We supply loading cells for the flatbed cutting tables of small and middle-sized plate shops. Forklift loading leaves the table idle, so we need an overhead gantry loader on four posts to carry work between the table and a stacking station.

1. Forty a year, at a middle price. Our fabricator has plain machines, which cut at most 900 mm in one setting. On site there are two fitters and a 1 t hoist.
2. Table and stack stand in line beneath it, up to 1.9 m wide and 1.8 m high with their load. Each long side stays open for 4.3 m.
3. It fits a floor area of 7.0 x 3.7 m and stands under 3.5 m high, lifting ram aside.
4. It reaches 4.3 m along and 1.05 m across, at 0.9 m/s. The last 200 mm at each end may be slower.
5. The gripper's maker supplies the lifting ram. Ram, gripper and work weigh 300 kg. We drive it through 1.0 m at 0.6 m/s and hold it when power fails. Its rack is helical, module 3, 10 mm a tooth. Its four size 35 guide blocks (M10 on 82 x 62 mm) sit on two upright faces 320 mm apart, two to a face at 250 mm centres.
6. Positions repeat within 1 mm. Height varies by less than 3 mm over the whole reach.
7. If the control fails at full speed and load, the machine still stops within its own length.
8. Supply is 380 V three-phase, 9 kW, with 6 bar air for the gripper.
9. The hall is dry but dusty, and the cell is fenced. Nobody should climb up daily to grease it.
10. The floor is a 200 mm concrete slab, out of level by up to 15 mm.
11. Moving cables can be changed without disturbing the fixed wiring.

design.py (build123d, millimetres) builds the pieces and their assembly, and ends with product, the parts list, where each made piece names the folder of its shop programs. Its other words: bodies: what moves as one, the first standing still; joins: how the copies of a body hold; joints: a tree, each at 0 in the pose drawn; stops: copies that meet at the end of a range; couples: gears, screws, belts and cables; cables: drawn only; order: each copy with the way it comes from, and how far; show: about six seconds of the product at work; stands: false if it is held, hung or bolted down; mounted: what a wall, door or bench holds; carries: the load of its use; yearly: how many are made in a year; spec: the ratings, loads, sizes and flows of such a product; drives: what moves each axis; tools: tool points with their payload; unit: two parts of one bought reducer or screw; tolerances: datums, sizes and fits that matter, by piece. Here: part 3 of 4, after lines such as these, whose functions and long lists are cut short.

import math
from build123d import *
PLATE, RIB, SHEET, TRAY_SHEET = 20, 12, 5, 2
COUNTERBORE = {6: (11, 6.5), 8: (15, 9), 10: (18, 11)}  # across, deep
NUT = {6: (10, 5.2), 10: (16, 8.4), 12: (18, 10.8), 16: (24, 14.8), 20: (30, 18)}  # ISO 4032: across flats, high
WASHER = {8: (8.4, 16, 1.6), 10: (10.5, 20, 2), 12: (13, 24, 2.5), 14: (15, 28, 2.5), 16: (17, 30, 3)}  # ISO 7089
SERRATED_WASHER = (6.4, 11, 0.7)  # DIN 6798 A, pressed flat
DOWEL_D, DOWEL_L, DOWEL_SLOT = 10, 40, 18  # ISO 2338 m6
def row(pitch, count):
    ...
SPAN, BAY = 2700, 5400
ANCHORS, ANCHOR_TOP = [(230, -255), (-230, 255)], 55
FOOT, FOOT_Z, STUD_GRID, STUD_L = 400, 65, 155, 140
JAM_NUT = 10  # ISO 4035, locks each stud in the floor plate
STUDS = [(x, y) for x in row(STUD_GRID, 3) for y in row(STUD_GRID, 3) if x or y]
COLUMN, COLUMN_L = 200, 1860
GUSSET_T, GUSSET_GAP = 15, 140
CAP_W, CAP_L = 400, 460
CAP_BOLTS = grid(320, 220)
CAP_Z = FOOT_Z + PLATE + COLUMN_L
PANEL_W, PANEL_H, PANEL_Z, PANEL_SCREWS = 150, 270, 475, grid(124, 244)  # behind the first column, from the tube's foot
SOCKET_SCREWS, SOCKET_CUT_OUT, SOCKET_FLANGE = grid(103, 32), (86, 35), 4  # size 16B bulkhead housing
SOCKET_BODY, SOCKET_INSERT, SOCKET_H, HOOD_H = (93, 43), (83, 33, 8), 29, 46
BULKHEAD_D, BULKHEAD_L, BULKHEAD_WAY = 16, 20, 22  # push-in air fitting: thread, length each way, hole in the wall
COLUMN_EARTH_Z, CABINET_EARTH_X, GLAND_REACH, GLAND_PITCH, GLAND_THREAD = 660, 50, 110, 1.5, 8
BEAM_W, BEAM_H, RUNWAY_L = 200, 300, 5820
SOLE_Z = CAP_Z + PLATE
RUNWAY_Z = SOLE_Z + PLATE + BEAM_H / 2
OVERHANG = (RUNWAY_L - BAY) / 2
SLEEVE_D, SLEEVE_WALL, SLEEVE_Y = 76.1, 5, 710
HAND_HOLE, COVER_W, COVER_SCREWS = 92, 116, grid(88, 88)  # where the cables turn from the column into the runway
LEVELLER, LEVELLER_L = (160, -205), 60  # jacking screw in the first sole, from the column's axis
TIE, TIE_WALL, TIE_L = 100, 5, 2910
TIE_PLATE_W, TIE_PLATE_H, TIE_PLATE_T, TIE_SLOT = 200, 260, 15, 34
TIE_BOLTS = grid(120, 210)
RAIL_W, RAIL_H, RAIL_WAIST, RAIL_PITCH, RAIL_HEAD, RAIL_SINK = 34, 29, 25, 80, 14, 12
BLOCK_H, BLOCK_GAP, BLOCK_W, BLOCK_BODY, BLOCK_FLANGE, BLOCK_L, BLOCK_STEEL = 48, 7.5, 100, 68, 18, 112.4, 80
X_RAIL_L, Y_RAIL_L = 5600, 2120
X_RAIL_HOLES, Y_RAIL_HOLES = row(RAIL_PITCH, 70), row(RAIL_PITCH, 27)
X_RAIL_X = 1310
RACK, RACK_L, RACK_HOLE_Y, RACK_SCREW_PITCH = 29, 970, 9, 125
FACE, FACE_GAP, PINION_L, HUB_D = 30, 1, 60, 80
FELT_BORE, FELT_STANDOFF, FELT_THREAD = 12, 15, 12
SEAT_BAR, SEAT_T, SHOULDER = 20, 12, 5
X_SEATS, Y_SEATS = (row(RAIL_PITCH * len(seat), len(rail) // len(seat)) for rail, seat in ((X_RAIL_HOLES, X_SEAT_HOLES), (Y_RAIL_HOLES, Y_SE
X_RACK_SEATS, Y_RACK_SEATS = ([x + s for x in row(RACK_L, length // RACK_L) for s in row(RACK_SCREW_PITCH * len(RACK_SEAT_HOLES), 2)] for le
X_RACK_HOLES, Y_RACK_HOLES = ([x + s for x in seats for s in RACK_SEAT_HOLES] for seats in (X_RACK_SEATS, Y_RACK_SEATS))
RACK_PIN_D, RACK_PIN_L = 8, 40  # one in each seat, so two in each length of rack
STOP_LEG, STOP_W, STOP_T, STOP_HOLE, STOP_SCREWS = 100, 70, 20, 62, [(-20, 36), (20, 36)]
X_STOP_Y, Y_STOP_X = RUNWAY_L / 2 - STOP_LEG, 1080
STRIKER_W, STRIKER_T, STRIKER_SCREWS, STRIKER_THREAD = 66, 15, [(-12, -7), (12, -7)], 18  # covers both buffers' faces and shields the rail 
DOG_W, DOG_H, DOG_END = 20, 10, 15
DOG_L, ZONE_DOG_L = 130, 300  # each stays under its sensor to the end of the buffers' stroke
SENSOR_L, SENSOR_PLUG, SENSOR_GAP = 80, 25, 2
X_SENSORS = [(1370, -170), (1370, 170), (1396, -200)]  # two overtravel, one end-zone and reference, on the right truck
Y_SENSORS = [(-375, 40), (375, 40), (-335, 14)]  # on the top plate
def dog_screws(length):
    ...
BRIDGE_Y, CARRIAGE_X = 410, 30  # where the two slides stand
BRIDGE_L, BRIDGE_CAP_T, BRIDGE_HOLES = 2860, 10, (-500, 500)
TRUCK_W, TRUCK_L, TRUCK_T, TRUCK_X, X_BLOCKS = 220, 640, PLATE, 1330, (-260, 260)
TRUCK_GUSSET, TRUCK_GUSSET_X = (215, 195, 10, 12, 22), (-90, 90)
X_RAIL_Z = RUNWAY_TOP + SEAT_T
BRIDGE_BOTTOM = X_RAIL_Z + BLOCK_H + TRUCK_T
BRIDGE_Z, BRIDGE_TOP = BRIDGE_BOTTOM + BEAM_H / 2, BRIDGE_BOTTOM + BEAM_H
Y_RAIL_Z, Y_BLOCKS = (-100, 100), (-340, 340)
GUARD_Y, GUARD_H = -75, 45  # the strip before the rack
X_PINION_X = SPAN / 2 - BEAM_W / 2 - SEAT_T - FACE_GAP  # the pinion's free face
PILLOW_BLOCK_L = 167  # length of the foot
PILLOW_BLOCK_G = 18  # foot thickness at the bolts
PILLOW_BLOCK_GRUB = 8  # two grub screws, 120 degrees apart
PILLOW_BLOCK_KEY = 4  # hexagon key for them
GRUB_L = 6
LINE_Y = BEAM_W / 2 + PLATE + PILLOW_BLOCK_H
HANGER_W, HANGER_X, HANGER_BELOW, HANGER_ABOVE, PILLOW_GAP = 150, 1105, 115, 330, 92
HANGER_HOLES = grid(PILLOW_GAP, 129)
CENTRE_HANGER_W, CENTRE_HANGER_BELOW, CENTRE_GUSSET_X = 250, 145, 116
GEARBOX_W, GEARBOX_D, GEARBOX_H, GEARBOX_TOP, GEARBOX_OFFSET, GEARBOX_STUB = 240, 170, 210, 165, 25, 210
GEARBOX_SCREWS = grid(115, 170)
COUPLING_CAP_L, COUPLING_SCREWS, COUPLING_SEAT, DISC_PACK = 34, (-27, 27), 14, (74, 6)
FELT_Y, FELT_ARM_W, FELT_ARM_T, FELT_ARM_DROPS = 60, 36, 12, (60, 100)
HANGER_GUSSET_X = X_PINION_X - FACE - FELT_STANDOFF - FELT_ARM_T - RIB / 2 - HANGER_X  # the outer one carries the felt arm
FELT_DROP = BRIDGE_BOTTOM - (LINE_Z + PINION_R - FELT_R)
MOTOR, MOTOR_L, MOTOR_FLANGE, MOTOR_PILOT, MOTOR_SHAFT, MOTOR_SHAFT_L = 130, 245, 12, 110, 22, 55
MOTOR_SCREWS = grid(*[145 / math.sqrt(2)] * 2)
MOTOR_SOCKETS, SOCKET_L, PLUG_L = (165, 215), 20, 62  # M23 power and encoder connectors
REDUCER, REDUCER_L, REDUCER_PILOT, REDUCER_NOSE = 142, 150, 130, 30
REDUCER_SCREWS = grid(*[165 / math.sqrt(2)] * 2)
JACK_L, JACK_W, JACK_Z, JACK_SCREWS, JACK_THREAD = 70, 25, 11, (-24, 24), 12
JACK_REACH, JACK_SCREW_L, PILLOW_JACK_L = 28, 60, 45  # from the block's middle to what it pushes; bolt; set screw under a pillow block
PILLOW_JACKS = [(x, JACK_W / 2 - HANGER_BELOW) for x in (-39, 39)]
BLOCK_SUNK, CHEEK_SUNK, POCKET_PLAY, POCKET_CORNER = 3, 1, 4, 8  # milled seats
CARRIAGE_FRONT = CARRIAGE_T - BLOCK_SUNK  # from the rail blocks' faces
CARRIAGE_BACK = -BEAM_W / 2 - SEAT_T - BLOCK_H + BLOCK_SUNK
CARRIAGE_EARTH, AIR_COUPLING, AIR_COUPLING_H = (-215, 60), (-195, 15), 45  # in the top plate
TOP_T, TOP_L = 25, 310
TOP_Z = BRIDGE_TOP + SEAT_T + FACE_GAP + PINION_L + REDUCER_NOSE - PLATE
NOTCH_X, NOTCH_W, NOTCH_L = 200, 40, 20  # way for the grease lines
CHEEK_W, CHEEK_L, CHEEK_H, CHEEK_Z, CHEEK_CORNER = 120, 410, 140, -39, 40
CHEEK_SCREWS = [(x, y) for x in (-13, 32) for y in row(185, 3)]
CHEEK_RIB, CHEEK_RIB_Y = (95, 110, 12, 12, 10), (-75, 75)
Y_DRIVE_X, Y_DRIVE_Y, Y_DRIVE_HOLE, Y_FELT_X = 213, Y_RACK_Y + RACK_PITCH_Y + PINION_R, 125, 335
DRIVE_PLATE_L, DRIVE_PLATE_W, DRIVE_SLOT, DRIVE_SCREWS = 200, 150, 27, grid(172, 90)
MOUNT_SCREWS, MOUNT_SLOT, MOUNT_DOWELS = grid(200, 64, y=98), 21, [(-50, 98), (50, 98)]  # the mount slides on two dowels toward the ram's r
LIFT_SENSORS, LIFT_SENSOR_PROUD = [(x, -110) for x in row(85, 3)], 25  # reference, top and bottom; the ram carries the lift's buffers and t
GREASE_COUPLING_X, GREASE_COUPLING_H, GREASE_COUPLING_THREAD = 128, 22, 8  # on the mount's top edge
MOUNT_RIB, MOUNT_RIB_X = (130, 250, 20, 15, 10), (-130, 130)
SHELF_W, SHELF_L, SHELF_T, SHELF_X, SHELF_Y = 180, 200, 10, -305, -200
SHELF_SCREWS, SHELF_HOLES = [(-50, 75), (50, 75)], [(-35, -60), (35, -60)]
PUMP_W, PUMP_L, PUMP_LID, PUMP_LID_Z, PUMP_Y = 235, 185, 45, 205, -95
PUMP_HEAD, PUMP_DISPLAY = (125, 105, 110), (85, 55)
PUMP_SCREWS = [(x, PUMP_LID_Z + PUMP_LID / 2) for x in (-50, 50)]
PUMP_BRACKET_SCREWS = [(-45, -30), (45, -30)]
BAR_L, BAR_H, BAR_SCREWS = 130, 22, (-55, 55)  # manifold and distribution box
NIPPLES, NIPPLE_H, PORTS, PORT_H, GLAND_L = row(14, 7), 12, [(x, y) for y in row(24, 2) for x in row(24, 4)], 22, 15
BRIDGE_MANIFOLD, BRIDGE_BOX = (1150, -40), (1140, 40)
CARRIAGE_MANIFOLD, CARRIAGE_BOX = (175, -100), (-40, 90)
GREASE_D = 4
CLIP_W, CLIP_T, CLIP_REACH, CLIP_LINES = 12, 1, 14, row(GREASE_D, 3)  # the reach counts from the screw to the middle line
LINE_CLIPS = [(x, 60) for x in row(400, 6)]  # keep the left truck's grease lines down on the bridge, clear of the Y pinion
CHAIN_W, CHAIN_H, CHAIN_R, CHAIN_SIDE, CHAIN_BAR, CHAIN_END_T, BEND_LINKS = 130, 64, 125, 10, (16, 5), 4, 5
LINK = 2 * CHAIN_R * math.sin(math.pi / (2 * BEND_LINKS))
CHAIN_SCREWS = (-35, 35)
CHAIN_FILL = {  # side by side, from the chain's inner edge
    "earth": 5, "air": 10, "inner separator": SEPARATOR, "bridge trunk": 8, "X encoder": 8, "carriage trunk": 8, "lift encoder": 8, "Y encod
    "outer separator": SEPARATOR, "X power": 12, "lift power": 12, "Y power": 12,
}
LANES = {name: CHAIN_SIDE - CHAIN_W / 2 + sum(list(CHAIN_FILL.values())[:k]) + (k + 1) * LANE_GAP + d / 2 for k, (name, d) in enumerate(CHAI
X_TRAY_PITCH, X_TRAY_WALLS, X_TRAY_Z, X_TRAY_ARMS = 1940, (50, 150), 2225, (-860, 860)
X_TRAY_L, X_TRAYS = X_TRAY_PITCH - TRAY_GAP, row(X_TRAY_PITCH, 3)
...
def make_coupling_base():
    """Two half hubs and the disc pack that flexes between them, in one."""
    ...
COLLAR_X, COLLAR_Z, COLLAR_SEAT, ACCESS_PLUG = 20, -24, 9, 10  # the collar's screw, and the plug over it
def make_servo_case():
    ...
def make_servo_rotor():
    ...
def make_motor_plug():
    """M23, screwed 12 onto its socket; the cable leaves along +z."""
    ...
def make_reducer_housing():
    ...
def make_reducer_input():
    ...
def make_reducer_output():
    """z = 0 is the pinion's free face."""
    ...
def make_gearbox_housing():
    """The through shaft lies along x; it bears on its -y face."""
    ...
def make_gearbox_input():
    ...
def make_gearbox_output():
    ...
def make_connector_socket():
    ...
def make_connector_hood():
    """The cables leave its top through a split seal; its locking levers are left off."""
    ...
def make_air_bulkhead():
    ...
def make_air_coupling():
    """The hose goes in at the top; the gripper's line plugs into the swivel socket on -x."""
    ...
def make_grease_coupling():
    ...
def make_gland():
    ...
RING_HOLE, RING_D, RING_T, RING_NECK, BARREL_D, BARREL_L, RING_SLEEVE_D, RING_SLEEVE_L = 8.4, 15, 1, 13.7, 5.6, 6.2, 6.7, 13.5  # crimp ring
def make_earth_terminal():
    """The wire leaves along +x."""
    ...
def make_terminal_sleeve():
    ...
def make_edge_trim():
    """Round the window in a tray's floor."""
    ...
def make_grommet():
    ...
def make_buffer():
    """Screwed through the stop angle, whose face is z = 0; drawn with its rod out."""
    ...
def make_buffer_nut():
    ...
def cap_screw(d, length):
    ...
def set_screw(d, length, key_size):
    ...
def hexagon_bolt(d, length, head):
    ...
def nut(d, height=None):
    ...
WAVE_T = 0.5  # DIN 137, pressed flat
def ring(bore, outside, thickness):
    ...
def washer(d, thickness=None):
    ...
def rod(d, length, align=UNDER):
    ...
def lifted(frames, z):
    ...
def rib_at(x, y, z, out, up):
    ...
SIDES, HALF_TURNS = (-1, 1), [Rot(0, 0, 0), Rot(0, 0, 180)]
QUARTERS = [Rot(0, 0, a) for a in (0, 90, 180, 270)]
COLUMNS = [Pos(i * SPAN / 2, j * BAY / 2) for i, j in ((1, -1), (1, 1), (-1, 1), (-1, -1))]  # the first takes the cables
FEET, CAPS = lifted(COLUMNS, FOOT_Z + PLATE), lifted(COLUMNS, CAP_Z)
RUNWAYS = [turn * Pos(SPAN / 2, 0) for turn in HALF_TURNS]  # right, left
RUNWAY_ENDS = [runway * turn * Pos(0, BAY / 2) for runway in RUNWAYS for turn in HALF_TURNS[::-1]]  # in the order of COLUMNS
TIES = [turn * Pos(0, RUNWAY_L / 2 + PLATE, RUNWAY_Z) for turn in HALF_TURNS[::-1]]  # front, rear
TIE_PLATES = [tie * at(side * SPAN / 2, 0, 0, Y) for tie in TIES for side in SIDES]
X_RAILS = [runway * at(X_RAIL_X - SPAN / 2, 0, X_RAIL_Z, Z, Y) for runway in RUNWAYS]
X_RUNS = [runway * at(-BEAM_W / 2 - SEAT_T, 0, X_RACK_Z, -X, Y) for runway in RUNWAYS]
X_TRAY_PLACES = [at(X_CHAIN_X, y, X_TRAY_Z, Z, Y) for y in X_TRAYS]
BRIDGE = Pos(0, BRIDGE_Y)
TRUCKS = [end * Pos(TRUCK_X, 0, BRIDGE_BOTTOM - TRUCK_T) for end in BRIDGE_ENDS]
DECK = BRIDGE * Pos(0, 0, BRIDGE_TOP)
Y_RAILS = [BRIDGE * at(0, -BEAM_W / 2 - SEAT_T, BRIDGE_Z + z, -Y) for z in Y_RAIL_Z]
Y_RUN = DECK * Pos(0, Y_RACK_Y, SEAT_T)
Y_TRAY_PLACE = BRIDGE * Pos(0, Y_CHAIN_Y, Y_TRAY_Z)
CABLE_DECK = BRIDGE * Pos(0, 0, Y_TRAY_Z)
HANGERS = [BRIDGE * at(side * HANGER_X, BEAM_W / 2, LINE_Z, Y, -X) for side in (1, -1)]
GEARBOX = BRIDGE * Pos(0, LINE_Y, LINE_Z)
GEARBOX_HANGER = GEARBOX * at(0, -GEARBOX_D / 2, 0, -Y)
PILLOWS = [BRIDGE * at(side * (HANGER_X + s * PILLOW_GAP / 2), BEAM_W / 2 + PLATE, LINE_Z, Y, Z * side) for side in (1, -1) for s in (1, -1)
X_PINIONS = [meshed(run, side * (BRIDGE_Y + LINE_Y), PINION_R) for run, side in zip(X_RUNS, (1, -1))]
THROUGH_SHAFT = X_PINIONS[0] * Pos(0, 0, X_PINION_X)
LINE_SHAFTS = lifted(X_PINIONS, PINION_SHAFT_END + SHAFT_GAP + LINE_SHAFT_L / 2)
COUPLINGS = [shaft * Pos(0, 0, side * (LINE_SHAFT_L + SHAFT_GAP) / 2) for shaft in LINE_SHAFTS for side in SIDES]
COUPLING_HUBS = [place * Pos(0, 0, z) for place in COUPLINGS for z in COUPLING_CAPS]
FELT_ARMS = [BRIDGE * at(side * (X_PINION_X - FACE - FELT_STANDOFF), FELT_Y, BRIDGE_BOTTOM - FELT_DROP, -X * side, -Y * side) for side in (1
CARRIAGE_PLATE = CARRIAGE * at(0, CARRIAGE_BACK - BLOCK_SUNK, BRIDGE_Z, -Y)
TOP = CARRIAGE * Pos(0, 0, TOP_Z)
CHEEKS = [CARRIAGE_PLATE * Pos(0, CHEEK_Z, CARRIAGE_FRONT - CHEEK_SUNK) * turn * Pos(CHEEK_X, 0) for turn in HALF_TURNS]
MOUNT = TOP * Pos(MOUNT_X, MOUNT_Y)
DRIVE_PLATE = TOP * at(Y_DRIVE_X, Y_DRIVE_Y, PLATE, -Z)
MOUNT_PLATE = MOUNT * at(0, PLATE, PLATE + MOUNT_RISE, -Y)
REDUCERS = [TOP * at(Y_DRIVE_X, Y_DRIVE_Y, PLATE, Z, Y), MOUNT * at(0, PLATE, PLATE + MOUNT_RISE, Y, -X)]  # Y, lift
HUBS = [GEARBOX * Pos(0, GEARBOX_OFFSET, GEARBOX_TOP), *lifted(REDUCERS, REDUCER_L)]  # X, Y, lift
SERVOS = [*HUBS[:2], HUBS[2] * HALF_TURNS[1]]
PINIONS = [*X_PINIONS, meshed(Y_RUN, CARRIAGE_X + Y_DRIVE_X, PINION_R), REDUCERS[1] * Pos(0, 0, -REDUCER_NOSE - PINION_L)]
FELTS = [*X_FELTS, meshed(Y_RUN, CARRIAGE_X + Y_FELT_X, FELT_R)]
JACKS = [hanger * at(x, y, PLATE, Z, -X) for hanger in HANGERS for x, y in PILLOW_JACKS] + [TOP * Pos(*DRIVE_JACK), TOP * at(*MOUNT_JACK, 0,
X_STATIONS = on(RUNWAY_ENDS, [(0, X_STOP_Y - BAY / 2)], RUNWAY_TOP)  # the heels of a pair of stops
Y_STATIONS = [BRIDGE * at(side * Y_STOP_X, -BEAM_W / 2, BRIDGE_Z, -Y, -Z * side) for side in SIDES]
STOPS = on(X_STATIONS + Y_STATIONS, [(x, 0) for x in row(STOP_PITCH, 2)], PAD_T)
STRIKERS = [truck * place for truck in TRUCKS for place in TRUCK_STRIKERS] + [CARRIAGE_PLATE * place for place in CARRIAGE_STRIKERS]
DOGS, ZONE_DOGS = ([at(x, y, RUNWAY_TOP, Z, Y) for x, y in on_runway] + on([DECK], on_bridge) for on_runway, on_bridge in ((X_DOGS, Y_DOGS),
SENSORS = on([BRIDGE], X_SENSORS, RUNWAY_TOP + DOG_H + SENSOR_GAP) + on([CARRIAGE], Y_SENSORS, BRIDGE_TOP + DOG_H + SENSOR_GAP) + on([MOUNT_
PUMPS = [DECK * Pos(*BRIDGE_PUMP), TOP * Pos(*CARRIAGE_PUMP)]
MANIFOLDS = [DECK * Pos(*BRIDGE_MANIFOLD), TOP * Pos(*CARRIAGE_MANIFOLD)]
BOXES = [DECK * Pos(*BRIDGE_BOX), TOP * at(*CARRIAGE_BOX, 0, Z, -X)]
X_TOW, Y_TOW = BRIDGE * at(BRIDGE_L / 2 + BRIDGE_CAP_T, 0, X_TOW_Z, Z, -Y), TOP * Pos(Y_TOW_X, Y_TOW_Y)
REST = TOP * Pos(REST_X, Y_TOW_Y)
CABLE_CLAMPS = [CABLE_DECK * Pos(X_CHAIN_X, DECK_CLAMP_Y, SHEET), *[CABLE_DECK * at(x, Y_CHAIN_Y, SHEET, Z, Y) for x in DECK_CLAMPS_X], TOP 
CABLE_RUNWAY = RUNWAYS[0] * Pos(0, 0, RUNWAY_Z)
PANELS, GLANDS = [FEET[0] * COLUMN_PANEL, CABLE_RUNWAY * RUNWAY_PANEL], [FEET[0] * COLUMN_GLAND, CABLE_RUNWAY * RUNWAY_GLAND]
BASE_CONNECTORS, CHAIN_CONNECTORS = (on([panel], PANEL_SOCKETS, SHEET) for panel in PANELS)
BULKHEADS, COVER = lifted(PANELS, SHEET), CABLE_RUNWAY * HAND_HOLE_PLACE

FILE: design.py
TRAY_FIXINGS = on(X_TRAY_PLACES, X_TRAY_SLOTS, TRAY_SHEET) + on([Y_TRAY_PLACE], Y_TRAY_SLOTS, TRAY_SHEET) + on([CABLE_DECK], DECK_SLOTS, SHEET)
LEVELLER_PLACE = RUNWAY_ENDS[0] * Pos(*LEVELLER, SOLE_Z)
EARTHS = [  # the paint is left off round each
    FEET[0] * COLUMN_EARTHS[0], *[CABLE_RUNWAY * place for place in RUNWAY_EARTHS], *[BRIDGE * Pos(0, 0, BRIDGE_Z) * place for place in BRIDGE_EARTHS], TOP * at(*CARRIAGE_EARTH, 0, Z, Y),
]
CABINET_EARTH = FEET[0] * COLUMN_EARTHS[1]
TERMINALS = lifted(EARTHS, WASHER[8][2])
X_CHAIN, Y_CHAIN = at(X_CHAIN_X, X_BEND_Y, X_CHAIN_Z, Z, -Y), BRIDGE * Pos(Y_BEND_X, Y_CHAIN_Y, Y_CHAIN_Z)
CHAIN_ENDS = [  # the inner face of each end link's fixing plate, and the sheet under it
    (at(X_CHAIN_X, X_ANCHOR_Y, X_TRAY_Z + TRAY_SHEET + CHAIN_END_T), TRAY_SHEET),
    (at(X_CHAIN_X, BRIDGE_Y, X_TOW_Z - CHAIN_END_T, -Z), SHEET),
    (BRIDGE * at(Y_ANCHOR_X, Y_CHAIN_Y, Y_TRAY_Z + TRAY_SHEET + CHAIN_END_T, Z, Y), TRAY_SHEET),
    (TOP * at(Y_TOW_X, Y_CHAIN_Y, Y_TOW_H + CHAIN_END_T, Z, Y), SHEET),
]


def along_x(stations):
    return [(x, 0) for x in stations]


def on_rails(z):
    """At each rail screw."""
    return on(X_RAILS, along_x(X_RAIL_HOLES), z) + on(Y_RAILS, along_x(Y_RAIL_HOLES), z)


def on_racks(x_stations, y_stations, z):
    return on(X_RUNS, [(x, RACK_HOLE_Y) for x in x_stations], z) + on([Y_RUN], [(x, RACK_HOLE_Y) for x in y_stations], z)


PLACES = {
    "Floor plate": COLUMNS,
    "Anchor stud": on(COLUMNS, ANCHORS),
    "Anchor washer": on(COLUMNS, ANCHORS, PLATE),
    "Anchor nut": on(COLUMNS, ANCHORS, PLATE + WASHER[16][2]),
    "Levelling stud": on(COLUMNS, STUDS, STUD_L),
    "Stud lock nut": on(COLUMNS, STUDS, PLATE),
    "Levelling nut": on(COLUMNS, STUDS, FOOT_Z - NUT[20][1]),
    "Foot nut": on(FEET, STUDS),
    "Foot": lifted(COLUMNS, FOOT_Z),
    "Cable column tube": FEET[:1],
    "Column tube": FEET[1:],
    "Cap": CAPS,
    "Tall gusset": [foot * turn * rib_at(s * GUSSET_GAP / 2, COLUMN / 2, 0, Y, Z) for foot in FEET for turn in HALF_TURNS for s in SIDES],

    "Short gusset": [foot * turn * rib_at(COLUMN / 2, s * GUSSET_GAP / 2, 0, X, Z) for foot in FEET for turn in HALF_TURNS for s in SIDES] + [cap * turn * rib_at(COLUMN / 2, 0, 0, X, -Z) for cap in CAPS for turn in QUARTERS],
    "Cap bolt washer": on(CAPS, CAP_BOLTS, 0, -Z),
    "Cap bolt": on(CAPS, CAP_BOLTS, -WASHER[16][2], -Z),
    "Cap nut washer": on(CAPS, CAP_BOLTS, 2 * PLATE),
    "Cap nut": on(CAPS, CAP_BOLTS, 2 * PLATE + WASHER[16][2]),
    "Cable runway tube": lifted(RUNWAYS[:1], RUNWAY_Z),
    "Runway tube": lifted(RUNWAYS[1:], RUNWAY_Z),
    "Tapped sole": lifted(RUNWAY_ENDS[:1], SOLE_Z),
    "Sole": lifted(RUNWAY_ENDS[1:], SOLE_Z),
    "End plate": [end * at(0, OVERHANG, SOLE_Z + PLATE, Y, -X) for end in RUNWAY_ENDS],
    "Sole gusset": [runway * rib_at(BEAM_W / 2, side * (BAY - CAP_L + 2 * RIB) / 2, SOLE_Z + PLATE, X, Z) for runway in RUNWAYS for side in SIDES],
    "Lifting sleeve": on(RUNWAYS, [(0, -SLEEVE_Y), (0, SLEEVE_Y)], RUNWAY_Z, X),
    "X rail seat": on(X_RAILS, [(x, -RAIL_W / 2) for x in X_SEATS], -SEAT_T),
    "X rack seat": on(X_RUNS, along_x(X_RACK_SEATS), -SEAT_T),
    "X stop pad": on(X_STATIONS, [(0, STOP_LEG / 2)]),
    "Tray arm": [Pos(SPAN / 2 + BEAM_W / 2, y + s, X_TRAY_Z) for y in X_TRAYS for s in X_TRAY_ARMS] + [BRIDGE * at(x, BEAM_W / 2, Y_TRAY_Z, Z, Y) for x in (*Y_TRAY_ARMS, *DECK_ARMS)],
    "Levelling screw": lifted([LEVELLER_PLACE], LEVELLER_L),
    "Levelling screw nut": lifted([LEVELLER_PLACE], PLATE),
    "Tie tube": on(TIES, [(0, TIE_PLATE_T + TIE / 2)]),
    "Tie plate": TIE_PLATES,
    "Tie rib": [tie * rib_at(side * SPAN / 2, TIE_PLATE_T, s * TIE / 2, Y, Z * s) for tie in TIES for side in SIDES for s in SIDES],
    "Tie cap": [tie * at(side * TIE_L / 2, TIE_PLATE_T + TIE / 2, 0, X * side) for tie in TIES for side in SIDES],
    "Tie washer": on(TIE_PLATES, TIE_BOLTS, TIE_PLATE_T),
    "Tie screw": on(TIE_PLATES, TIE_BOLTS, TIE_PLATE_T + WASHER[16][2]),
    "X rail": X_RAILS,
    "X block": [place * Pos(side * BRIDGE_Y + y, 0) for place, side in zip(X_RAILS, (1, -1)) for y in X_BLOCKS],
    "Y rail": Y_RAILS,
    "Y block": on(Y_RAILS, [(CARRIAGE_X + x, 0) for x in Y_BLOCKS]),
    "Rail screw": on_rails(RAIL_H - RAIL_SINK),
    "Rail cap": on_rails(RAIL_H),
    "X rack": X_RUNS,
    "Y rack": [Y_RUN],
    "Rack screw": on_racks(X_RACK_HOLES, Y_RACK_HOLES, RACK - COUNTERBORE[8][1]),
    "Rack pin": on_racks(X_RACK_SEATS, Y_RACK_SEATS, RACK - RACK_PIN_L),
    "Stop angle": STOPS,
    "Stop washer": on(STOPS, STOP_SCREWS, STOP_T),
    "Stop screw": on(STOPS, STOP_SCREWS, STOP_T + WASHER[12][2]),
    "Buffer": on(STOPS, [(0, 0)], STOP_HOLE, -Y),
    "Buffer nut": on(STOPS, [(0, 0)], STOP_HOLE, -Y),
    "Striker": STRIKERS,
    "Striker screw": on(STRIKERS, STRIKER_SCREWS, STRIKER_T),
    "Dog": DOGS,
    "Zone dog": ZONE_DOGS,
    "Dog screw": [place for k in range(len(DOGS)) for dogs, length in ((DOGS, DOG_L), (ZONE_DOGS, ZONE_DOG_L)) for place in on([dogs[k]], along_x(dog_screws(length)), DOG_H - COUNTERBORE[6][1])],
    "X tray": X_TRAY_PLACES,
    "Y tray": [Y_TRAY_PLACE],
    "Cable deck": [CABLE_DECK],
    "Serrated washer": TRAY_FIXINGS,
    "Tray screw": lifted(TRAY_FIXINGS, SERRATED_WASHER[2]),
    "Edge trim": [X_TRAY_PLACES[0] * Pos(X_WINDOW, 0), Y_TRAY_PLACE * Pos(Y_WINDOW, 0)],
    "Grommet": [CABLE_RUNWAY * COLUMN_WAYS[0]],
    "Hand hole cover": [COVER],
    "Cover screw": on([COVER], COVER_SCREWS, SHEET),
    "Connector plate": PANELS,
    "Connector plate screw": on(PANELS, PANEL_SCREWS, SHEET),
    "Base connector": BASE_CONNECTORS,
    "Chain connector": CHAIN_CONNECTORS,
    "Chain connector hood": lifted(CHAIN_CONNECTORS, SOCKET_H),
    "Connector screw": on(BASE_CONNECTORS + CHAIN_CONNECTORS, SOCKET_SCREWS, SOCKET_FLANGE),
    "Air bulkhead": BULKHEADS,
    "Earth gland": GLANDS,
    "Earth washer": [*EARTHS, CABINET_EARTH],
    "Earth terminal": TERMINALS,
    "Terminal sleeve": TERMINALS,
    "Earth spring washer": lifted(TERMINALS, RING_T) + lifted([CABINET_EARTH], WASHER[8][2]),
    "Earth screw": lifted(TERMINALS, RING_T + WAVE_T) + lifted([CABINET_EARTH], WASHER[8][2] + WAVE_T),
    "Bridge tube": lifted([BRIDGE], BRIDGE_Z),
    "Bridge cap": on([BRIDGE], [(BRIDGE_L / 2, 0)], BRIDGE_Z, X),
    "Truck": TRUCKS[:1],
    "Floating truck": TRUCKS[1:],
    "Truck gusset": [truck * rib_at(x, side * BEAM_W / 2, TRUCK_T, Y * side, Z) for truck in TRUCKS for side in SIDES for x in TRUCK_GUSSET_X],
    "Truck screw": on(TRUCKS, TRUCK_HOLES, TRUCK_T),
    "Y rail seat": on(Y_RAILS, [(x, -RAIL_W / 2) for x in Y_SEATS], -SEAT_T),
    "Y rack seat": on([Y_RUN], along_x(Y_RACK_SEATS), -SEAT_T),
    "Rack guard": on([DECK], [(0, GUARD_Y)], 0, -Y),
    "Y stop pad": on(Y_STATIONS, [(0, STOP_LEG / 2)]),
    "Stop cleat": on(Y_STATIONS, [(0, STOP_LEG)]),
    "Bearing hanger": HANGERS,
    "Gearbox hanger": [GEARBOX_HANGER],
    "Hanger gusset": [BRIDGE * rib_at(side * (HANGER_X + s * HANGER_GUSSET_X), BEAM_W / 2, BRIDGE_BOTTOM, -Y, -Z) for side in (1, -1) for s in (1, -1)] + [BRIDGE * rib_at(s * CENTRE_GUSSET_X, LINE_Y - GEARBOX_D / 2 - PLATE, BRIDGE_BOTTOM, -Y, -Z) for s in SIDES],
    "Gearbox housing": [GEARBOX],
    "Gearbox input": HUBS[:1],
    "Gearbox output": [THROUGH_SHAFT],
    "Gearbox screw": on([GEARBOX_HANGER], GEARBOX_SCREWS, PLATE),
    "Pillow block housing": PILLOWS,
    "Pillow block outer ring": PILLOWS,
    "Pillow block inner ring": PILLOWS,
    "Grub screw": [pillow * place for pillow in PILLOWS for place in GRUB_PLACES],
    "Pillow block washer": on(PILLOWS, [(y, 0) for _, y in HANGER_HOLES[:2]], PILLOW_BLOCK_G),
    "Pillow block screw": on(PILLOWS, [(y, 0) for _, y in HANGER_HOLES[:2]], PILLOW_BLOCK_G + WASHER[14][2]),
    "Pinion shaft": X_PINIONS,
    "Line shaft": LINE_SHAFTS,
    "Coupling cap": COUPLING_HUBS,
    "Coupling base": COUPLINGS,
    "Coupling screw": on(COUPLING_HUBS, [(COUPLING_SEAT, y) for y in COUPLING_SCREWS], 0, X),
    "Pinion": PINIONS,
    "Pinion clamping set": PINIONS,
    "Felt arm": FELT_ARMS,
    "Felt arm screw": on(FELT_ARMS, FELT_ARM_HOLES, FELT_ARM_T + RIB),
    "Felt pinion": FELTS,
    "Felt axle": FELTS,
    "Servo case": SERVOS,
    "Servo rotor": SERVOS,
    "Servo screw": on(SERVOS, MOTOR_SCREWS, MOTOR_FLANGE),
    "Collar screw": on(HUBS, [(COLLAR_X, COLLAR_SEAT)], COLLAR_Z, Y),
    "Access plug": [hub * at(COLLAR_X, width / 2, COLLAR_Z, Y) for hub, width in zip(HUBS, (MOTOR, REDUCER, REDUCER))],
    "Motor plug": [servo * at(MOTOR / 2 + SOCKET_L - 12, 0, z, X) for servo in SERVOS for z in MOTOR_SOCKETS],
    "Y reducer housing": REDUCERS[:1],
    "Y reducer input": HUBS[1:2],
    "Y reducer output": PINIONS[2:3],
    "Lift reducer housing": REDUCERS[1:],
    "Lift reducer input": HUBS[2:],
    "Lift reducer output": PINIONS[3:],
    "Reducer screw": on([DRIVE_PLATE, MOUNT_PLATE], REDUCER_SCREWS, PLATE - COUNTERBORE[10][1]),
    "Carriage plate": [CARRIAGE_PLATE],
    "Carriage screw": on([CARRIAGE_PLATE], CARRIAGE_BLOCK_HOLES, CARRIAGE_FRONT - COUNTERBORE[10][1]),
    "Top plate": lifted([TOP], -TOP_T),
    "Top plate screw": on([CARRIAGE_PLATE], CARRIAGE_JOINT_HOLES, CARRIAGE_FRONT),
    "Dowel": lifted(on([CARRIAGE_PLATE], CARRIAGE_JOINT_DOWELS, -BLOCK_SUNK) + on([TOP], TOP_MOUNT_DOWELS) + on([CARRIAGE_PLATE], CARRIAGE_CHEEK_DOWELS, CARRIAGE_FRONT - CHEEK_SUNK), -DOWEL_L / 2),
    "Drive plate": [DRIVE_PLATE],
    "Drive plate washer": on([TOP * Pos(Y_DRIVE_X, Y_DRIVE_Y)], DRIVE_SCREWS, PLATE),
    "Drive plate screw": on([TOP * Pos(Y_DRIVE_X, Y_DRIVE_Y)], DRIVE_SCREWS, PLATE + WASHER[10][2]),
    "Jack block": JACKS,
    "Jack block screw": on(JACKS, along_x(JACK_SCREWS), JACK_W),
    "Jack set screw": on(JACKS[:4], [(0, PILLOW_JACKS[0][1] + PILLOW_BLOCK_L / 2 + PILLOW_JACK_L)], JACK_Z, Y),
    "Jack screw": on(JACKS[4:], [(0, JACK_SCREW_L - JACK_REACH)], JACK_Z, Y),
    "Jack nut": on(JACKS, [(0, JACK_W / 2)], JACK_Z, Y),
    "Cheek foot": CHEEKS,
    "Cheek web": [cheek * at(-CHEEK_W / 2, 0, PLATE, X, Y) for cheek in CHEEKS],
    "Cheek rib": [cheek * rib_at(PLATE - CHEEK_W / 2, y, PLATE, X, Z) for cheek in CHEEKS for y in CHEEK_RIB_Y],
    "Cheek screw": on(CHEEKS, CHEEK_SCREWS, PLATE),
    "Lift mount foot": [MOUNT],
    "Lift mount plate": [MOUNT_PLATE],
    "Lift mount rib": [MOUNT * rib_at(x, PLATE, PLATE, Y, Z) for x in MOUNT_RIB_X],
    "Lift mount washer": on([MOUNT], MOUNT_SCREWS, PLATE),
    "Lift mount screw": on([MOUNT], MOUNT_SCREWS, PLATE + WASHER[12][2]),
    "Grease coupling": [MOUNT_PLATE * GREASE_COUPLING_PLACE],
    "Air coupling": on([TOP], [AIR_COUPLING]),
    "Shelf": on([TOP], [(SHELF_X, SHELF_Y)]),
    "Shelf screw": on([TOP * Pos(SHELF_X, SHELF_Y)], SHELF_SCREWS, SHELF_T),
    "Lubricator bracket": PUMPS,
    "Lubricator pump": PUMPS,
    "Lubricator tank": PUMPS,
    "Lubricator display": PUMPS,
    "Lubricator screw, thread lock": [pump * at(x, SHEET, z, Y) for pump in PUMPS for x, z in PUMP_SCREWS],
    "X tow arm": [X_TOW],
    "Y tow arm": [Y_TOW],
    "Cable rest": [REST],
    "Cable clamp": CABLE_CLAMPS,
    "Cable clamp screw": on(CABLE_CLAMPS, along_x(CABLE_CLAMP_SCREWS), CABLE_CLAMP[2]),
    "Cable clamp nut": on(CABLE_CLAMPS, along_x(CABLE_CLAMP_SCREWS), -SHEET, -Z),
    "Bracket screw, thread lock": on(PUMPS[:1], PUMP_BRACKET_SCREWS, SHEET) + [X_TOW * at(x, SHEET, z, Y) for x, z in X_TOW_SCREWS] + on(PUMPS[1:], PUMP_BRACKET_SCREWS, SHEET) + on([Y_TOW], Y_TOW_SCREWS, SHEET) + on([REST], REST_SCREWS, SHEET),
    "Manifold": MANIFOLDS,
    "Distribution box": BOXES,
    "Box screw": on([MANIFOLDS[0], BOXES[0], MANIFOLDS[1], BOXES[1]], along_x(BAR_SCREWS), BAR_H),
    "Line clip": on([DECK], LINE_CLIPS),
    "Line clip screw, thread lock": on([DECK], LINE_CLIPS, CLIP_T),
    "Proximity sensor": SENSORS,
    "Sensor nut": on([BRIDGE], X_SENSORS, BRIDGE_BOTTOM) + on([TOP], Y_SENSORS) + on([MOUNT_PLATE], LIFT_SENSORS, PLATE),
    "X chain lying run": [X_CHAIN],
    "X chain carried run": [X_CHAIN],
    "Y chain lying run": [Y_CHAIN],
    "Y chain carried run": [Y_CHAIN],
    "Chain screw": on([end for end, _ in CHAIN_ENDS], along_x(CHAIN_SCREWS)),
    "Chain nut": [end * at(x, 0, -CHAIN_END_T - sheet, -Z) for end, sheet in CHAIN_ENDS for x in CHAIN_SCREWS],
}


# ---------------------------------------------------------------- cables and grease lines


def spot(place, x=0, y=0, z=0):
    return (place * Pos(x, y, z)).position


def laid(body, corners, radius):
    """Points and directions along straight runs with bends of that radius at the corners."""
    corners = [Vector(c) for c in corners]
    ways = [(b - a).normalized() for a, b in zip(corners, corners[1:])]
    points = [(corners[0], ways[0])]
    for corner, before, after in zip(corners[1:], ways, ways[1:]):
        back = radius * math.tan(math.radians(before.get_angle(after)) / 2)
        points += [(corner - before * back, before), (corner + after * back, after)]
    points.append((corners[-1], ways[-1]))
    return [[body, [round(v, 1) for v in p], [round(v, 3) for v in way]] for p, way in points]


def cable(d, finish, *runs):
    return {"d": d, "finish": finish, "through": [point for run in runs for point in run]}


SHEATHS = {"power": ("#d9532c plastic", 40), "encoder": ("#3f8f2c plastic", 28), "trunk": ("grey plastic", 28), "air": ("black plastic", 35), "earth": ("#9bb52a plastic", 16)}  # colour, bend
PINS = {"bridge trunk": (1, 28), "X encoder": (1, 14), "carriage trunk": (1, 0), "lift encoder": (1, -14), "Y encoder": (1, -28), "X power": (0, 26), "lift power": (0, 0), "Y power": (0, -26)}  # connector, place along it
BUNDLE = dict(zip(["X encoder", "lift encoder", "air", "earth", "bridge trunk", "X power", "Y power", "Y encoder", "carriage trunk", "lift power"], [(layer, beside) for layer in row(13, 3) for beside in row(13, 4)]))  # in column and runway
GATHER = 0.85  # the lanes close up in the X tray's window
X_LOW, X_HIGH, Y_LOW, Y_HIGH = X_CHAIN_Z - CHAIN_R, X_CHAIN_Z + CHAIN_R, Y_CHAIN_Z - CHAIN_R, Y_CHAIN_Z + CHAIN_R
DECK_LEVEL, LOOP_H = Y_TRAY_Z + SHEET + CABLE_CLAMP[2] / 2, 200


def bend_of(name):
    return SHEATHS[name.split()[-1]][1]


def line(name, *runs):
    return cable(CHAIN_FILL[name], SHEATHS[name.split()[-1]][0], *runs)


def socket_point(name, panel, z):
    """On the axis of a line's pins or air fitting, in the column's (0) or the runway's (1) connector plate."""
    if name == "air":
        return spot(BULKHEADS[panel], z=z)
    connector, across = PINS[name]
    return spot((BASE_CONNECTORS, CHAIN_CONNECTORS)[panel][connector], across, 0, z)


def terminal(k, beyond=0):
    return spot(TERMINALS[k], RING_NECK + RING_SLEEVE_L + beyond, 0, BARREL_D / 2)


def through_frame(name, start, end):
    """Up the column and along the runway."""
    layer, beside = BUNDLE[name]
    x, y, z = SPAN / 2 + beside, -BAY / 2 - layer, RUNWAY_Z + layer
    corners = [*start, start[-1] + Z * 400, (x, y, CAP_Z - 300), (x, y, z), (x, end[0].Y - 200, z), (x, end[0].Y, end[0].Z), *end]
    return line(name, laid("frame", corners, bend_of(name)))


def fixed_line(name):
    """From the column's connector plate to the runway's."""
    back, turn = (-BULKHEAD_L, -90) if name == "air" else (12, -110 + 45 * PINS[name][0])
    return through_frame(name, [socket_point(name, 0, z) for z in (back, turn)], [socket_point(name, 1, back)])


def through_gland(k):
    """From the column's (0) or the runway's (1) earth screw into its tube."""
    return [terminal(k), terminal(k, 28), spot(GLANDS[k], RING_NECK + RING_SLEEVE_L + 28 - GLAND_REACH, 0, 50), spot(GLANDS[k], z=50), spot(GLANDS[k], z=-35)]


def to_bridge(name, start=None):
    """From the runway's connector plate up into the tray, and through the X chain."""
    start = start or [socket_point(name, 1, BULKHEAD_L if name == "air" else SOCKET_H + HOOD_H)]
    rise, x, (_, y, z) = X_CHAIN_X + GATHER * LANES[name], X_CHAIN_X + LANES[name], start[-1]
    feed = [*start, (rise, y, z), (rise, y, X_LOW), (x, X_ANCHOR_Y - LINK / 2, X_LOW), (x, X_ANCHOR_Y, X_LOW)]
    return laid("frame", feed, bend_of(name)) + [["bridge", [x, X_BEND_Y, X_LOW], [0, 1, 0]], ["bridge", [x, X_BEND_Y + CHAIN_R, X_CHAIN_Z], [0, 0, 1]]]


def lane_y(name):
    return BRIDGE_Y + Y_CHAIN_Y + LANES[name]


def over_bridge(name, *rest):
    """Out of the X chain, back over its tow arm and through the clamps of the cable deck."""
    x = X_CHAIN_X + LANES[name]
    return laid("bridge", [(x, X_BEND_Y, X_HIGH), (x, BRIDGE_Y - 130, X_HIGH), (x, BRIDGE_Y - 130, DECK_LEVEL), (x, lane_y(name), DECK_LEVEL), *rest], bend_of(name))


def plug_end(servo, socket, beyond=0):
    return spot(SERVOS[servo], MOTOR / 2 + SOCKET_L - 12 + PLUG_L + beyond, 0, MOTOR_SOCKETS[socket])


def to_x_motor(name, socket):
    drop, y = Y_WINDOW - 40 * socket, lane_y(name)
    return line(name, to_bridge(name), over_bridge(name, (drop, y, DECK_LEVEL), (drop, y, plug_end(0, socket).Z), plug_end(0, socket, 50), plug_end(0, socket)))


def to_y_anchor(name):
    return [(Y_ANCHOR_X + reach, lane_y(name), z) for reach, z in ((180, DECK_LEVEL), (LINK, Y_LOW), (0, Y_LOW))]


def through_y_chain(name, *rest):
    y = lane_y(name)
    bend = [["carriage", [Y_BEND_X, y, Y_LOW], [-1, 0, 0]], ["carriage", [Y_BEND_X - CHAIN_R, y, Y_CHAIN_Z], [0, 0, 1]]]
    return bend + laid("carriage", [(Y_BEND_X, y, Y_HIGH), (Vector(rest[0]).X, y, Y_HIGH), *rest], bend_of(name))


def to_carriage(name, loop_x, *rest):
    """With a service loop in the Y tray, which the cable rest passes over."""
    loop = [(loop_x + x, lane_y(name), DECK_LEVEL + z * LOOP_H) for x, z in ((190, 0), (150, 0.65), (60, 1), (-60, 1), (-150, 0.65), (-190, 0))] if loop_x else []
    return line(name, to_bridge(name), over_bridge(name, *loop, *to_y_anchor(name)), through_y_chain(name, *rest))


def from_above(turn, *end):
    """Forward from the Y chain's end, and down."""
    return (turn.X, turn.Y, Y_HIGH), turn, *end


def earth_leads():
    """Column to runway, runway to bridge, and bridge to carriage."""
    to_wall = lambda k: [(terminal(k).X, lane_y("earth"), DECK_LEVEL), (terminal(k).X, terminal(k).Y, DECK_LEVEL), terminal(k)]
    rise = terminal(2, 35)
    to_window = [terminal(2), rise, Vector(X_CHAIN_X - CHAIN_W, rise.Y - 60, rise.Z), Vector(X_CHAIN_X - CHAIN_W, FEED_Y + 18, rise.Z)]
    return [
        through_frame("earth", through_gland(0), through_gland(1)[::-1]),
        line("earth", to_bridge("earth", to_window), over_bridge("earth", *to_wall(3))),
        line("earth", laid("bridge", [*to_wall(4)[::-1], *to_y_anchor("earth")], bend_of("earth")), through_y_chain("earth", *from_above(terminal(5, 35), terminal(5)))),
    ]


def to_lift_motor(socket):
    return plug_end(2, socket, 70 - 25 * socket), plug_end(2, socket)


def to_y_motor(name, socket):
    end = plug_end(1, socket)
    return (end.X - 85 * socket, lane_y(name), end.Z), *[plug_end(1, socket, 45)] * socket, end


def gland(box, beyond=0):
    return spot(BOXES[box], BAR_L / 2 + GLAND_L + beyond, 0, BAR_H / 2)


def to_bridge_box():
    turn, y = gland(0, 32), lane_y("bridge trunk")
    return line("bridge trunk", to_bridge("bridge trunk"), over_bridge("bridge trunk", (turn.X + 90, y, DECK_LEVEL), (turn.X, y, DECK_LEVEL + 30), turn, gland(0)))


def lead(body, box, port, height, via, end):
    """From a distribution box's port to a sensor or lubricator; x counts from the box and y from the bridge's middle."""
    start = spot(BOXES[box], *PORTS[port], BAR_H + PORT_H)
    corners = [(spot(BOXES[box]).X + x, BRIDGE_Y + y, height) for x, y in via]
    return cable(5, "black plastic", laid(body, [start, (start.X, start.Y, height), *corners, *end], 16))


def to_lift_sensor(port, sensor):
    turn, plug = (spot(SENSORS[sensor], z=SENSOR_L + SENSOR_PLUG + beyond) for beyond in (40, 0))
    return lead("carriage", 1, port, plug.Z, [], [turn, plug])


def down_to(sensor, height):
    top = spot(SENSORS[sensor], z=SENSOR_L + SENSOR_PLUG)
    return [(top.X, top.Y, height), top]


def pump_socket(pump, beyond=0):
    return spot(PUMPS[pump], 40, PUMP_Y + PUMP_HEAD[1] / 2 + beyond, PUMP_LID_Z + PUMP_LID + 60)

def grease(body, manifold, nipple, height, *corners):
    """A 4 mm line from a manifold; y counts from the bridge's middle."""
    start = spot(MANIFOLDS[manifold], NIPPLES[nipple], 0, BAR_H + NIPPLE_H)
    rest = [(start.X if x is None else x, BRIDGE_Y + y, height if z is None else z) for x, y, z in corners]
    return cable(GREASE_D, "#d8c060 plastic", laid(body, [start, (start.X, start.Y, height), *rest], 13))


def grease_feed(body, k):
    outlet, inlet = spot(PUMPS[k], -PUMP_W / 2, PUMP_Y, PUMP_LID_Z + PUMP_LID / 2), spot(MANIFOLDS[k], 0, 0, BAR_H + NIPPLE_H)
    return cable(GREASE_D, "#d8c060 plastic", laid(body, [outlet, (inlet.X, outlet.Y, outlet.Z), (inlet.X, inlet.Y, inlet.Z + 90), inlet], 13))


def to_x_block(side, end):
    x, y, z = side * (TRUCK_X - TRUCK_W / 2 - 8), end * (BEAM_W / 2 + 10), X_RAIL_Z + BLOCK_H - 10
    return [(x, y, None if side > 0 else BRIDGE_TOP + 4), (x, y, z), (side * X_RAIL_X, y, z), (side * X_RAIL_X, end * (X_BLOCKS[1] - BLOCK_L / 2), z)]


def to_x_felt(side):
    x, y, z, axle = side * (HANGER_X + 45), -BEAM_W / 2 - 6, BRIDGE_BOTTOM - 20, BRIDGE_BOTTOM - FELT_DROP
    outside = side * (TRUCK_X - TRUCK_W / 2 - 18)
    return [(outside, y, None if side > 0 else BRIDGE_TOP + 9), (outside, y, z), (x, y + 50, z), (x, FELT_Y, z), (x, FELT_Y, axle), (side * (X_PINION_X - FACE - FELT_STANDOFF - FELT_THREAD), FELT_Y, axle)]


def across_deck(k):
    """Side by side under the clips."""
    y, z = LINE_CLIPS[0][1] + CLIP_REACH + CLIP_LINES[k], BRIDGE_TOP + GREASE_D / 2
    return [(None, y, None), (Y_RAIL_L / 2, y, None), (Y_RAIL_L / 2, y, z), (-Y_STOP_X - 15 - CLIP_LINES[k], y, z)]


def to_y_block(slot, side, level):
    x, y, z = CARRIAGE_X + NOTCH_X + slot, CARRIAGE_BACK + 9, BRIDGE_Z + Y_RAIL_Z[level]
    cross = [(x, y, BRIDGE_TOP + 20 + 8 * level), (CARRIAGE_X - 240 - 8 * level, y, BRIDGE_TOP + 20 + 8 * level), (CARRIAGE_X - 240 - 8 * level, y, z)] if side < 0 else [(x, y, z)]
    return [(x, y, None), *cross, (CARRIAGE_X + side * (Y_BLOCKS[1] - BLOCK_L / 2), y, z)]


def lift_grease():
    """The main line goes on, unmetered, to the coupling for the ram's own distributor."""
    start, end = spot(MANIFOLDS[1], NIPPLES[5], 0, BAR_H + NIPPLE_H), spot(MOUNT_PLATE * GREASE_COUPLING_PLACE, z=GREASE_COUPLING_H)
    return cable(GREASE_D, "#d8c060 plastic", laid("carriage", [start, (start.X, start.Y, end.Z + 62), end + Z * 62, end], 60))


# Supply: 3 x 380 V, 20 A, from the cabinet (isolator, breakers, filter), which is left out.
#   It feeds three servo drives of 3 kW, 8 A rated, 24 A peak, each with a braking resistor and a 24 V brake output.
#   The control has to hold the three motors' joint output to 7 kW, which draws 8.5 of the 9 kW.
#   X, Y and lift motor: one orange cable each, 4 x 2.5 mm2 with a brake pair, from the lower base connector (40 A contacts).
#   Their absolute encoders (5 V from the drive): one green cable each, from the upper base connector to the drive's feedback input.
#   Every line is parted at the runway's connector plate, so that the chains' cables can be changed and the frame taken apart.
# 24 V, 10 A, from the cabinet's supply: three brakes of 0.9 A through the drives' brake relays, and one grey trunk to each distribution box.
#   Each box feeds its lubricator (1.5 A, level and pressure contacts back to the PLC) and takes its axis's three sensors to the safety controller.
#   Past an end-zone sensor the axis may only creep at 0.2 m/s, or it is stopped; an overtravel sensor always stops it.
#   The carriage's box also takes the lift's three sensors, and keeps one port for the gripper's valve.
# The two-channel stop button on the cabinet goes to the safety controller, which slows the axes, drops the brakes and takes the drives' torque off.
# Air, 6 bar, for the gripper: a 10 mm hose goes the cables' way to a self-sealing coupling on the carriage.
# Grease: each distributor has a piston for each outlet, reloaded when the pump relieves the line, so a shut outlet holds up no other.
# Earth: the cabinet's lead has a screw of its own on the first column; 6 mm2 leads go on to the runway, the bridge and the carriage, one to a screw.
#   The motors are earthed through their cables, trays and cable deck by serrated washers, and the other weldments by their bolting faces, which are masked in painting.
# Racks, pinions and line shafts run open, 2.1 m up: the gantry works inside a cell's fence, which is left out.
HIGH_LEAD, TOP_LEAD = BRIDGE_TOP + 78, TOP_Z + 80
PUMP_LEADS = [pump_socket(k).X - spot(BOXES[k]).X for k in range(2)]
CABLES = [
    *[fixed_line(name) for name in (*PINS, "air")],
    *earth_leads(),
    to_bridge_box(),
    to_x_motor("X power", 0),
    to_x_motor("X encoder", 1),
    to_carriage("carriage trunk", None, *from_above(gland(1, 45), gland(1))),
    to_carriage("air", None, *from_above(spot(TOP, *AIR_COUPLING, AIR_COUPLING_H))),
    to_carriage("lift encoder", 580, *to_lift_motor(1)),
    to_carriage("lift power", 900, *to_lift_motor(0)),
    to_carriage("Y power", 690, *to_y_motor("Y power", 0)),
    to_carriage("Y encoder", 580, *to_y_motor("Y encoder", 1)),
    lead("bridge", 0, 0, HIGH_LEAD, [(PORTS[0][0], X_SENSORS[2][1] - 30), (200, X_SENSORS[2][1] - 30)], down_to(2, HIGH_LEAD)),
    lead("bridge", 0, 1, HIGH_LEAD + 8, [(PORTS[1][0], X_SENSORS[0][1])], down_to(0, HIGH_LEAD + 8)),
    lead("bridge", 0, 6, HIGH_LEAD, [(PORTS[6][0], 130), (160, 130)], [(BRIDGE_BOX[0] + 160, BRIDGE_Y + 130, BRIDGE_Z - 50), *down_to(1, BRIDGE_Z - 50)]),  # down between tube and cable deck
    lead("bridge", 0, 7, HIGH_LEAD + 8, [(PORTS[7][0], 95), (PUMP_LEADS[0], 95)], [pump_socket(0, 67.5), pump_socket(0)]),
    lead("carriage", 1, 3, TOP_LEAD, [(-80, 60)], down_to(3, TOP_LEAD)),
    lead("carriage", 1, 2, TOP_LEAD + 12, [(-70, 102), (-100, 45)], down_to(5, TOP_LEAD + 12)),
    lead("carriage", 1, 1, TOP_LEAD + 12, [(12, 138), (PUMP_LEADS[1], 138), (PUMP_LEADS[1], -75)], [pump_socket(1, 67.5), pump_socket(1)]),
    lead("carriage", 1, 0, TOP_LEAD, [(80, 125), (Y_SENSORS[1][0] - CARRIAGE_BOX[0], 125)], down_to(4, TOP_LEAD)),
    *[to_lift_sensor(port, sensor) for port, sensor in ((7, 6), (6, 7), (4, 8))],
    grease_feed("bridge", 0),
    grease("bridge", 0, 0, BRIDGE_TOP + 54, *across_deck(0), *to_x_felt(-1)),
    grease("bridge", 0, 1, BRIDGE_TOP + 60, *across_deck(1), *to_x_block(-1, -1)),
    grease("bridge", 0, 2, BRIDGE_TOP + 66, *across_deck(2), *to_x_block(-1, 1)),
    grease("bridge", 0, 4, BRIDGE_TOP + 54, *to_x_felt(1)),
    grease("bridge", 0, 5, BRIDGE_TOP + 60, *to_x_block(1, -1)),
    grease("bridge", 0, 6, BRIDGE_TOP + 54, *to_x_block(1, 1)),
    grease_feed("carriage", 1),
    grease("carriage", 1, 0, TOP_Z + 52, *to_y_block(-12, -1, 1)),
    grease("carriage", 1, 1, TOP_Z + 57, *to_y_block(-4, -1, 0)),
    grease("carriage", 1, 2, TOP_Z + 62, *to_y_block(4, 1, 0)),
    grease("carriage", 1, 4, TOP_Z + 52, *to_y_block(12, 1, 1)),
    grease("carriage", 1, 6, TOP_Z + 52, (CARRIAGE_X + 240, -80, None), (CARRIAGE_X + Y_FELT_X, -80, None), (CARRIAGE_X + Y_FELT_X, Y_FELT_Y, None), (CARRIAGE_X + Y_FELT_X, Y_FELT_Y, TOP_Z - TOP_T + FELT_THREAD)),
    lift_grease(),
]


def placed(piece, name):
    return [place * piece for place in PLACES[name]]


if __name__ == "__main__":
    assembly = Compound(children=[
        *placed(make_floor_plate(), "Floor plate"),  # Floor plate
        *placed(rod(16, ANCHOR_TOP, ON), "Anchor stud"),  # Anchor stud
        *placed(washer(16), "Anchor washer"),  # Anchor washer
        *placed(nut(16), "Anchor nut"),  # Anchor nut
        *placed(rod(20, STUD_L), "Levelling stud"),  # Levelling stud
        *placed(nut(20, JAM_NUT), "Stud lock nut"),  # Stud lock nut
        *placed(nut(20), "Levelling nut"),  # Levelling nut
        *placed(nut(20), "Foot nut"),  # Foot nut
        *placed(make_foot(), "Foot"),  # Foot
        *placed(make_cable_column_tube(), "Cable column tube"),  # Cable column tube
        *placed(make_column_tube(), "Column tube"),  # Column tube
        *placed(make_cap(), "Cap"),  # Cap
        *placed(make_tall_gusset(), "Tall gusset"),  # Tall gusset
        *placed(make_short_gusset(), "Short gusset"),  # Short gusset
        *placed(washer(16), "Cap bolt washer"),  # Cap bolt washer
        *placed(hexagon_bolt(16, 90, 10), "Cap bolt"),  # Cap bolt
        *placed(washer(16), "Cap nut washer"),  # Cap nut washer
        *placed(nut(16), "Cap nut"),  # Cap nut
        *placed(make_cable_runway_tube(), "Cable runway tube"),  # Cable runway tube
        *placed(make_runway_tube(), "Runway tube"),  # Runway tube
        *placed(make_tapped_sole(), "Tapped sole"),  # Tapped sole
        *placed(make_cap(), "Sole"),  # Sole
        *placed(make_end_plate(), "End plate"),  # End plate
        *placed(make_sole_gusset(), "Sole gusset"),  # Sole gusset
        *placed(make_lifting_sleeve(), "Lifting sleeve"),  # Lifting sleeve
        *placed(make_x_rail_seat(), "X rail seat"),  # X rail seat
        *placed(make_rack_seat(), "X rack seat"),  # X rack seat
        *placed(make_stop_pad(), "X stop pad"),  # X stop pad
        *placed(make_tray_arm(), "Tray arm"),  # Tray arm
        *placed(cap_screw(16, LEVELLER_L), "Levelling screw"),  # Levelling screw
        *placed(nut(16), "Levelling screw nut"),  # Levelling screw nut
        *placed(make_tie_tube(), "Tie tube"),  # Tie tube
        *placed(make_tie_plate(), "Tie plate"),  # Tie plate
        *placed(make_tie_rib(), "Tie rib"),  # Tie rib
        *placed(make_tie_cap(), "Tie cap"),  # Tie cap
        *placed(washer(16), "Tie washer"),  # Tie washer
        *placed(cap_screw(16, 40), "Tie screw"),  # Tie screw
        *placed(make_x_rail(), "X rail"),  # X rail
        *placed(make_rail_block(), "X block"),  # X block
        *placed(make_y_rail(), "Y rail"),  # Y rail
        *placed(make_rail_block(), "Y block"),  # Y block
        *placed(cap_screw(8, 25), "Rail screw"),  # Rail screw
        *placed(make_rail_cap(), "Rail cap"),  # Rail cap
        *placed(make_x_rack(), "X rack"),  # X rack
        *placed(make_y_rack(), "Y rack"),  # Y rack
        *placed(cap_screw(8, 30), "Rack screw"),  # Rack screw
        *placed(rod(RACK_PIN_D, RACK_PIN_L, ON), "Rack pin"),  # Rack pin
        *placed(make_stop_angle(), "Stop angle"),  # Stop angle
        *placed(washer(12), "Stop washer"),  # Stop washer
        *placed(cap_screw(12, 35), "Stop screw"),  # Stop screw
        *placed(make_buffer(), "Buffer"),  # Buffer
        *placed(make_buffer_nut(), "Buffer nut"),  # Buffer nut
        *placed(make_striker(), "Striker"),  # Striker
        *placed(cap_screw(8, 30), "Striker screw"),  # Striker screw
        *placed(make_dog(), "Dog"),  # Dog
        *placed(make_zone_dog(), "Zone dog"),  # Zone dog
        *placed(cap_screw(6, 12), "Dog screw"),  # Dog screw
        *placed(make_x_tray(), "X tray"),  # X tray
        *placed(make_y_tray(), "Y tray"),  # Y tray
        *placed(make_cable_deck(), "Cable deck"),  # Cable deck
        *placed(ring(*SERRATED_WASHER), "Serrated washer"),  # Serrated washer
        *placed(cap_screw(6, 16), "Tray screw"),  # Tray screw
        *placed(make_edge_trim(), "Edge trim"),  # Edge trim
        *placed(make_grommet(), "Grommet"),  # Grommet
        *placed(make_hand_hole_cover(), "Hand hole cover"),  # Hand hole cover
        *placed(cap_screw(6, 12), "Cover screw"),  # Cover screw
        *placed(make_connector_plate(), "Connector plate"),  # Connector plate
        *placed(cap_screw(6, 12), "Connector plate screw"),  # Connector plate screw
        *placed(make_connector_socket(), "Base connector"),  # Base connector
        *placed(make_connector_socket(), "Chain connector"),  # Chain connector
        *placed(make_connector_hood(), "Chain connector hood"),  # Chain connector hood
        *placed(cap_screw(4, 8), "Connector screw"),  # Connector screw
        *placed(make_air_bulkhead(), "Air bulkhead"),  # Air bulkhead
        *placed(make_gland(), "Earth gland"),  # Earth gland
        *placed(washer(8), "Earth washer"),  # Earth washer
        *placed(make_earth_terminal(), "Earth terminal"),  # Earth terminal
        *placed(make_terminal_sleeve(), "Terminal sleeve"),  # Terminal sleeve
        *placed(washer(8, WAVE_T), "Earth spring washer"),  # Earth spring washer
        *placed(cap_screw(8, 12), "Earth screw"),  # Earth screw
        *placed(make_bridge_tube(), "Bridge tube"),  # Bridge tube
        *placed(make_bridge_cap(), "Bridge cap"),  # Bridge cap
        *placed(make_truck(), "Truck"),  # Truck
        *placed(make_floating_truck(), "Floating truck"),  # Floating truck
        *placed(make_truck_gusset(), "Truck gusset"),  # Truck gusset
        *placed(cap_screw(10, 35), "Truck screw"),  # Truck screw
        *placed(make_y_rail_seat(), "Y rail seat"),  # Y rail seat
        *placed(make_rack_seat(), "Y rack seat"),  # Y rack seat
        *placed(make_rack_guard(), "Rack guard"),  # Rack guard
        *placed(make_stop_pad(), "Y stop pad"),  # Y stop pad
        *placed(make_stop_cleat(), "Stop cleat"),  # Stop cleat
        *placed(make_bearing_hanger(), "Bearing hanger"),  # Bearing hanger
        *placed(make_gearbox_hanger(), "Gearbox hanger"),  # Gearbox hanger
        *placed(make_hanger_gusset(), "Hanger gusset"),  # Hanger gusset
        *placed(make_gearbox_housing(), "Gearbox housing"),  # Gearbox housing
        *placed(make_gearbox_input(), "Gearbox input"),  # Gearbox input
        *placed(make_gearbox_output(), "Gearbox output"),  # Gearbox output
        *placed(cap_screw(16, 45), "Gearbox screw"),  # Gearbox screw
        *placed(make_pillow_block_housing(), "Pillow block housing"),  # Pillow block housing
        *placed(make_pillow_block_outer_ring(), "Pillow block outer ring"),  # Pillow block outer ring
        *placed(make_pillow_block_inner_ring(), "Pillow block inner ring"),  # Pillow block inner ring
        *placed(set_screw(PILLOW_BLOCK_GRUB, GRUB_L, PILLOW_BLOCK_KEY), "Grub screw"),  # Grub screw
        *placed(washer(14), "Pillow block washer"),  # Pillow block washer
        *placed(cap_screw(14, 40), "Pillow block screw"),  # Pillow block screw
        *placed(make_pinion_shaft(), "Pinion shaft"),  # Pinion shaft
        *placed(make_line_shaft(), "Line shaft"),  # Line shaft
        *placed(make_coupling_cap(), "Coupling cap"),  # Coupling cap
        *placed(make_coupling_base(), "Coupling base"),  # Coupling base
        *placed(cap_screw(10, 30), "Coupling screw"),  # Coupling screw
        *placed(make_pinion(), "Pinion"),  # Pinion
        *placed(make_clamping_set(), "Pinion clamping set"),  # Pinion clamping set
        *placed(make_felt_arm(), "Felt arm"),  # Felt arm
        *placed(cap_screw(8, 20), "Felt arm screw"),  # Felt arm screw
        *placed(make_felt_pinion(), "Felt pinion"),  # Felt pinion
        *placed(make_felt_axle(), "Felt axle"),  # Felt axle
        *placed(make_servo_case(), "Servo case"),  # Servo case
        *placed(make_servo_rotor(), "Servo rotor"),  # Servo rotor
        *placed(cap_screw(8, 25), "Servo screw"),  # Servo screw
        *placed(cap_screw(8, 20), "Collar screw"),  # Collar screw
        *placed(set_screw(16, ACCESS_PLUG, 8), "Access plug"),  # Access plug
        *placed(make_motor_plug(), "Motor plug"),  # Motor plug
        *placed(make_reducer_housing(), "Y reducer housing"),  # Y reducer housing
        *placed(make_reducer_input(), "Y reducer input"),  # Y reducer input
        *placed(make_reducer_output(), "Y reducer output"),  # Y reducer output
        *placed(make_reducer_housing(), "Lift reducer housing"),  # Lift reducer housing
        *placed(make_reducer_input(), "Lift reducer input"),  # Lift reducer input
        *placed(make_reducer_output(), "Lift reducer output"),  # Lift reducer output
        *placed(cap_screw(10, 25), "Reducer screw"),  # Reducer screw
        *placed(make_carriage_plate(), "Carriage plate"),  # Carriage plate
        *placed(cap_screw(10, 25), "Carriage screw"),  # Carriage screw
        *placed(make_top_plate(), "Top plate"),  # Top plate
        *placed(cap_screw(10, 45), "Top plate screw"),  # Top plate screw
        *placed(rod(DOWEL_D, DOWEL_L, ON), "Dowel"),  # Dowel
        *placed(make_drive_plate(), "Drive plate"),  # Drive plate
        *placed(washer(10), "Drive plate washer"),  # Drive plate washer
        *placed(cap_screw(10, 45), "Drive plate screw"),  # Drive plate screw
        *placed(make_jack_block(), "Jack block"),  # Jack block
        *placed(cap_screw(8, 35), "Jack block screw"),  # Jack block screw
        *placed(set_screw(10, PILLOW_JACK_L, 5), "Jack set screw"),  # Jack set screw
        *placed(hexagon_bolt(10, JACK_SCREW_L, 6.4), "Jack screw"),  # Jack screw
        *placed(nut(10), "Jack nut"),  # Jack nut
        *placed(make_cheek_foot(), "Cheek foot"),  # Cheek foot
        *placed(make_cheek_web(), "Cheek web"),  # Cheek web
        *placed(make_cheek_rib(), "Cheek rib"),  # Cheek rib
        *placed(cap_screw(12, 40), "Cheek screw"),  # Cheek screw
        *placed(make_mount_foot(), "Lift mount foot"),  # Lift mount foot
        *placed(make_mount_plate(), "Lift mount plate"),  # Lift mount plate
        *placed(make_mount_rib(), "Lift mount rib"),  # Lift mount rib
        *placed(washer(12), "Lift mount washer"),  # Lift mount washer
        *placed(cap_screw(12, 45), "Lift mount screw"),  # Lift mount screw
        *placed(make_grease_coupling(), "Grease coupling"),  # Grease coupling
        *placed(make_air_coupling(), "Air coupling"),  # Air coupling
        *placed(make_shelf(), "Shelf"),  # Shelf
        *placed(cap_screw(8, 25), "Shelf screw"),  # Shelf screw
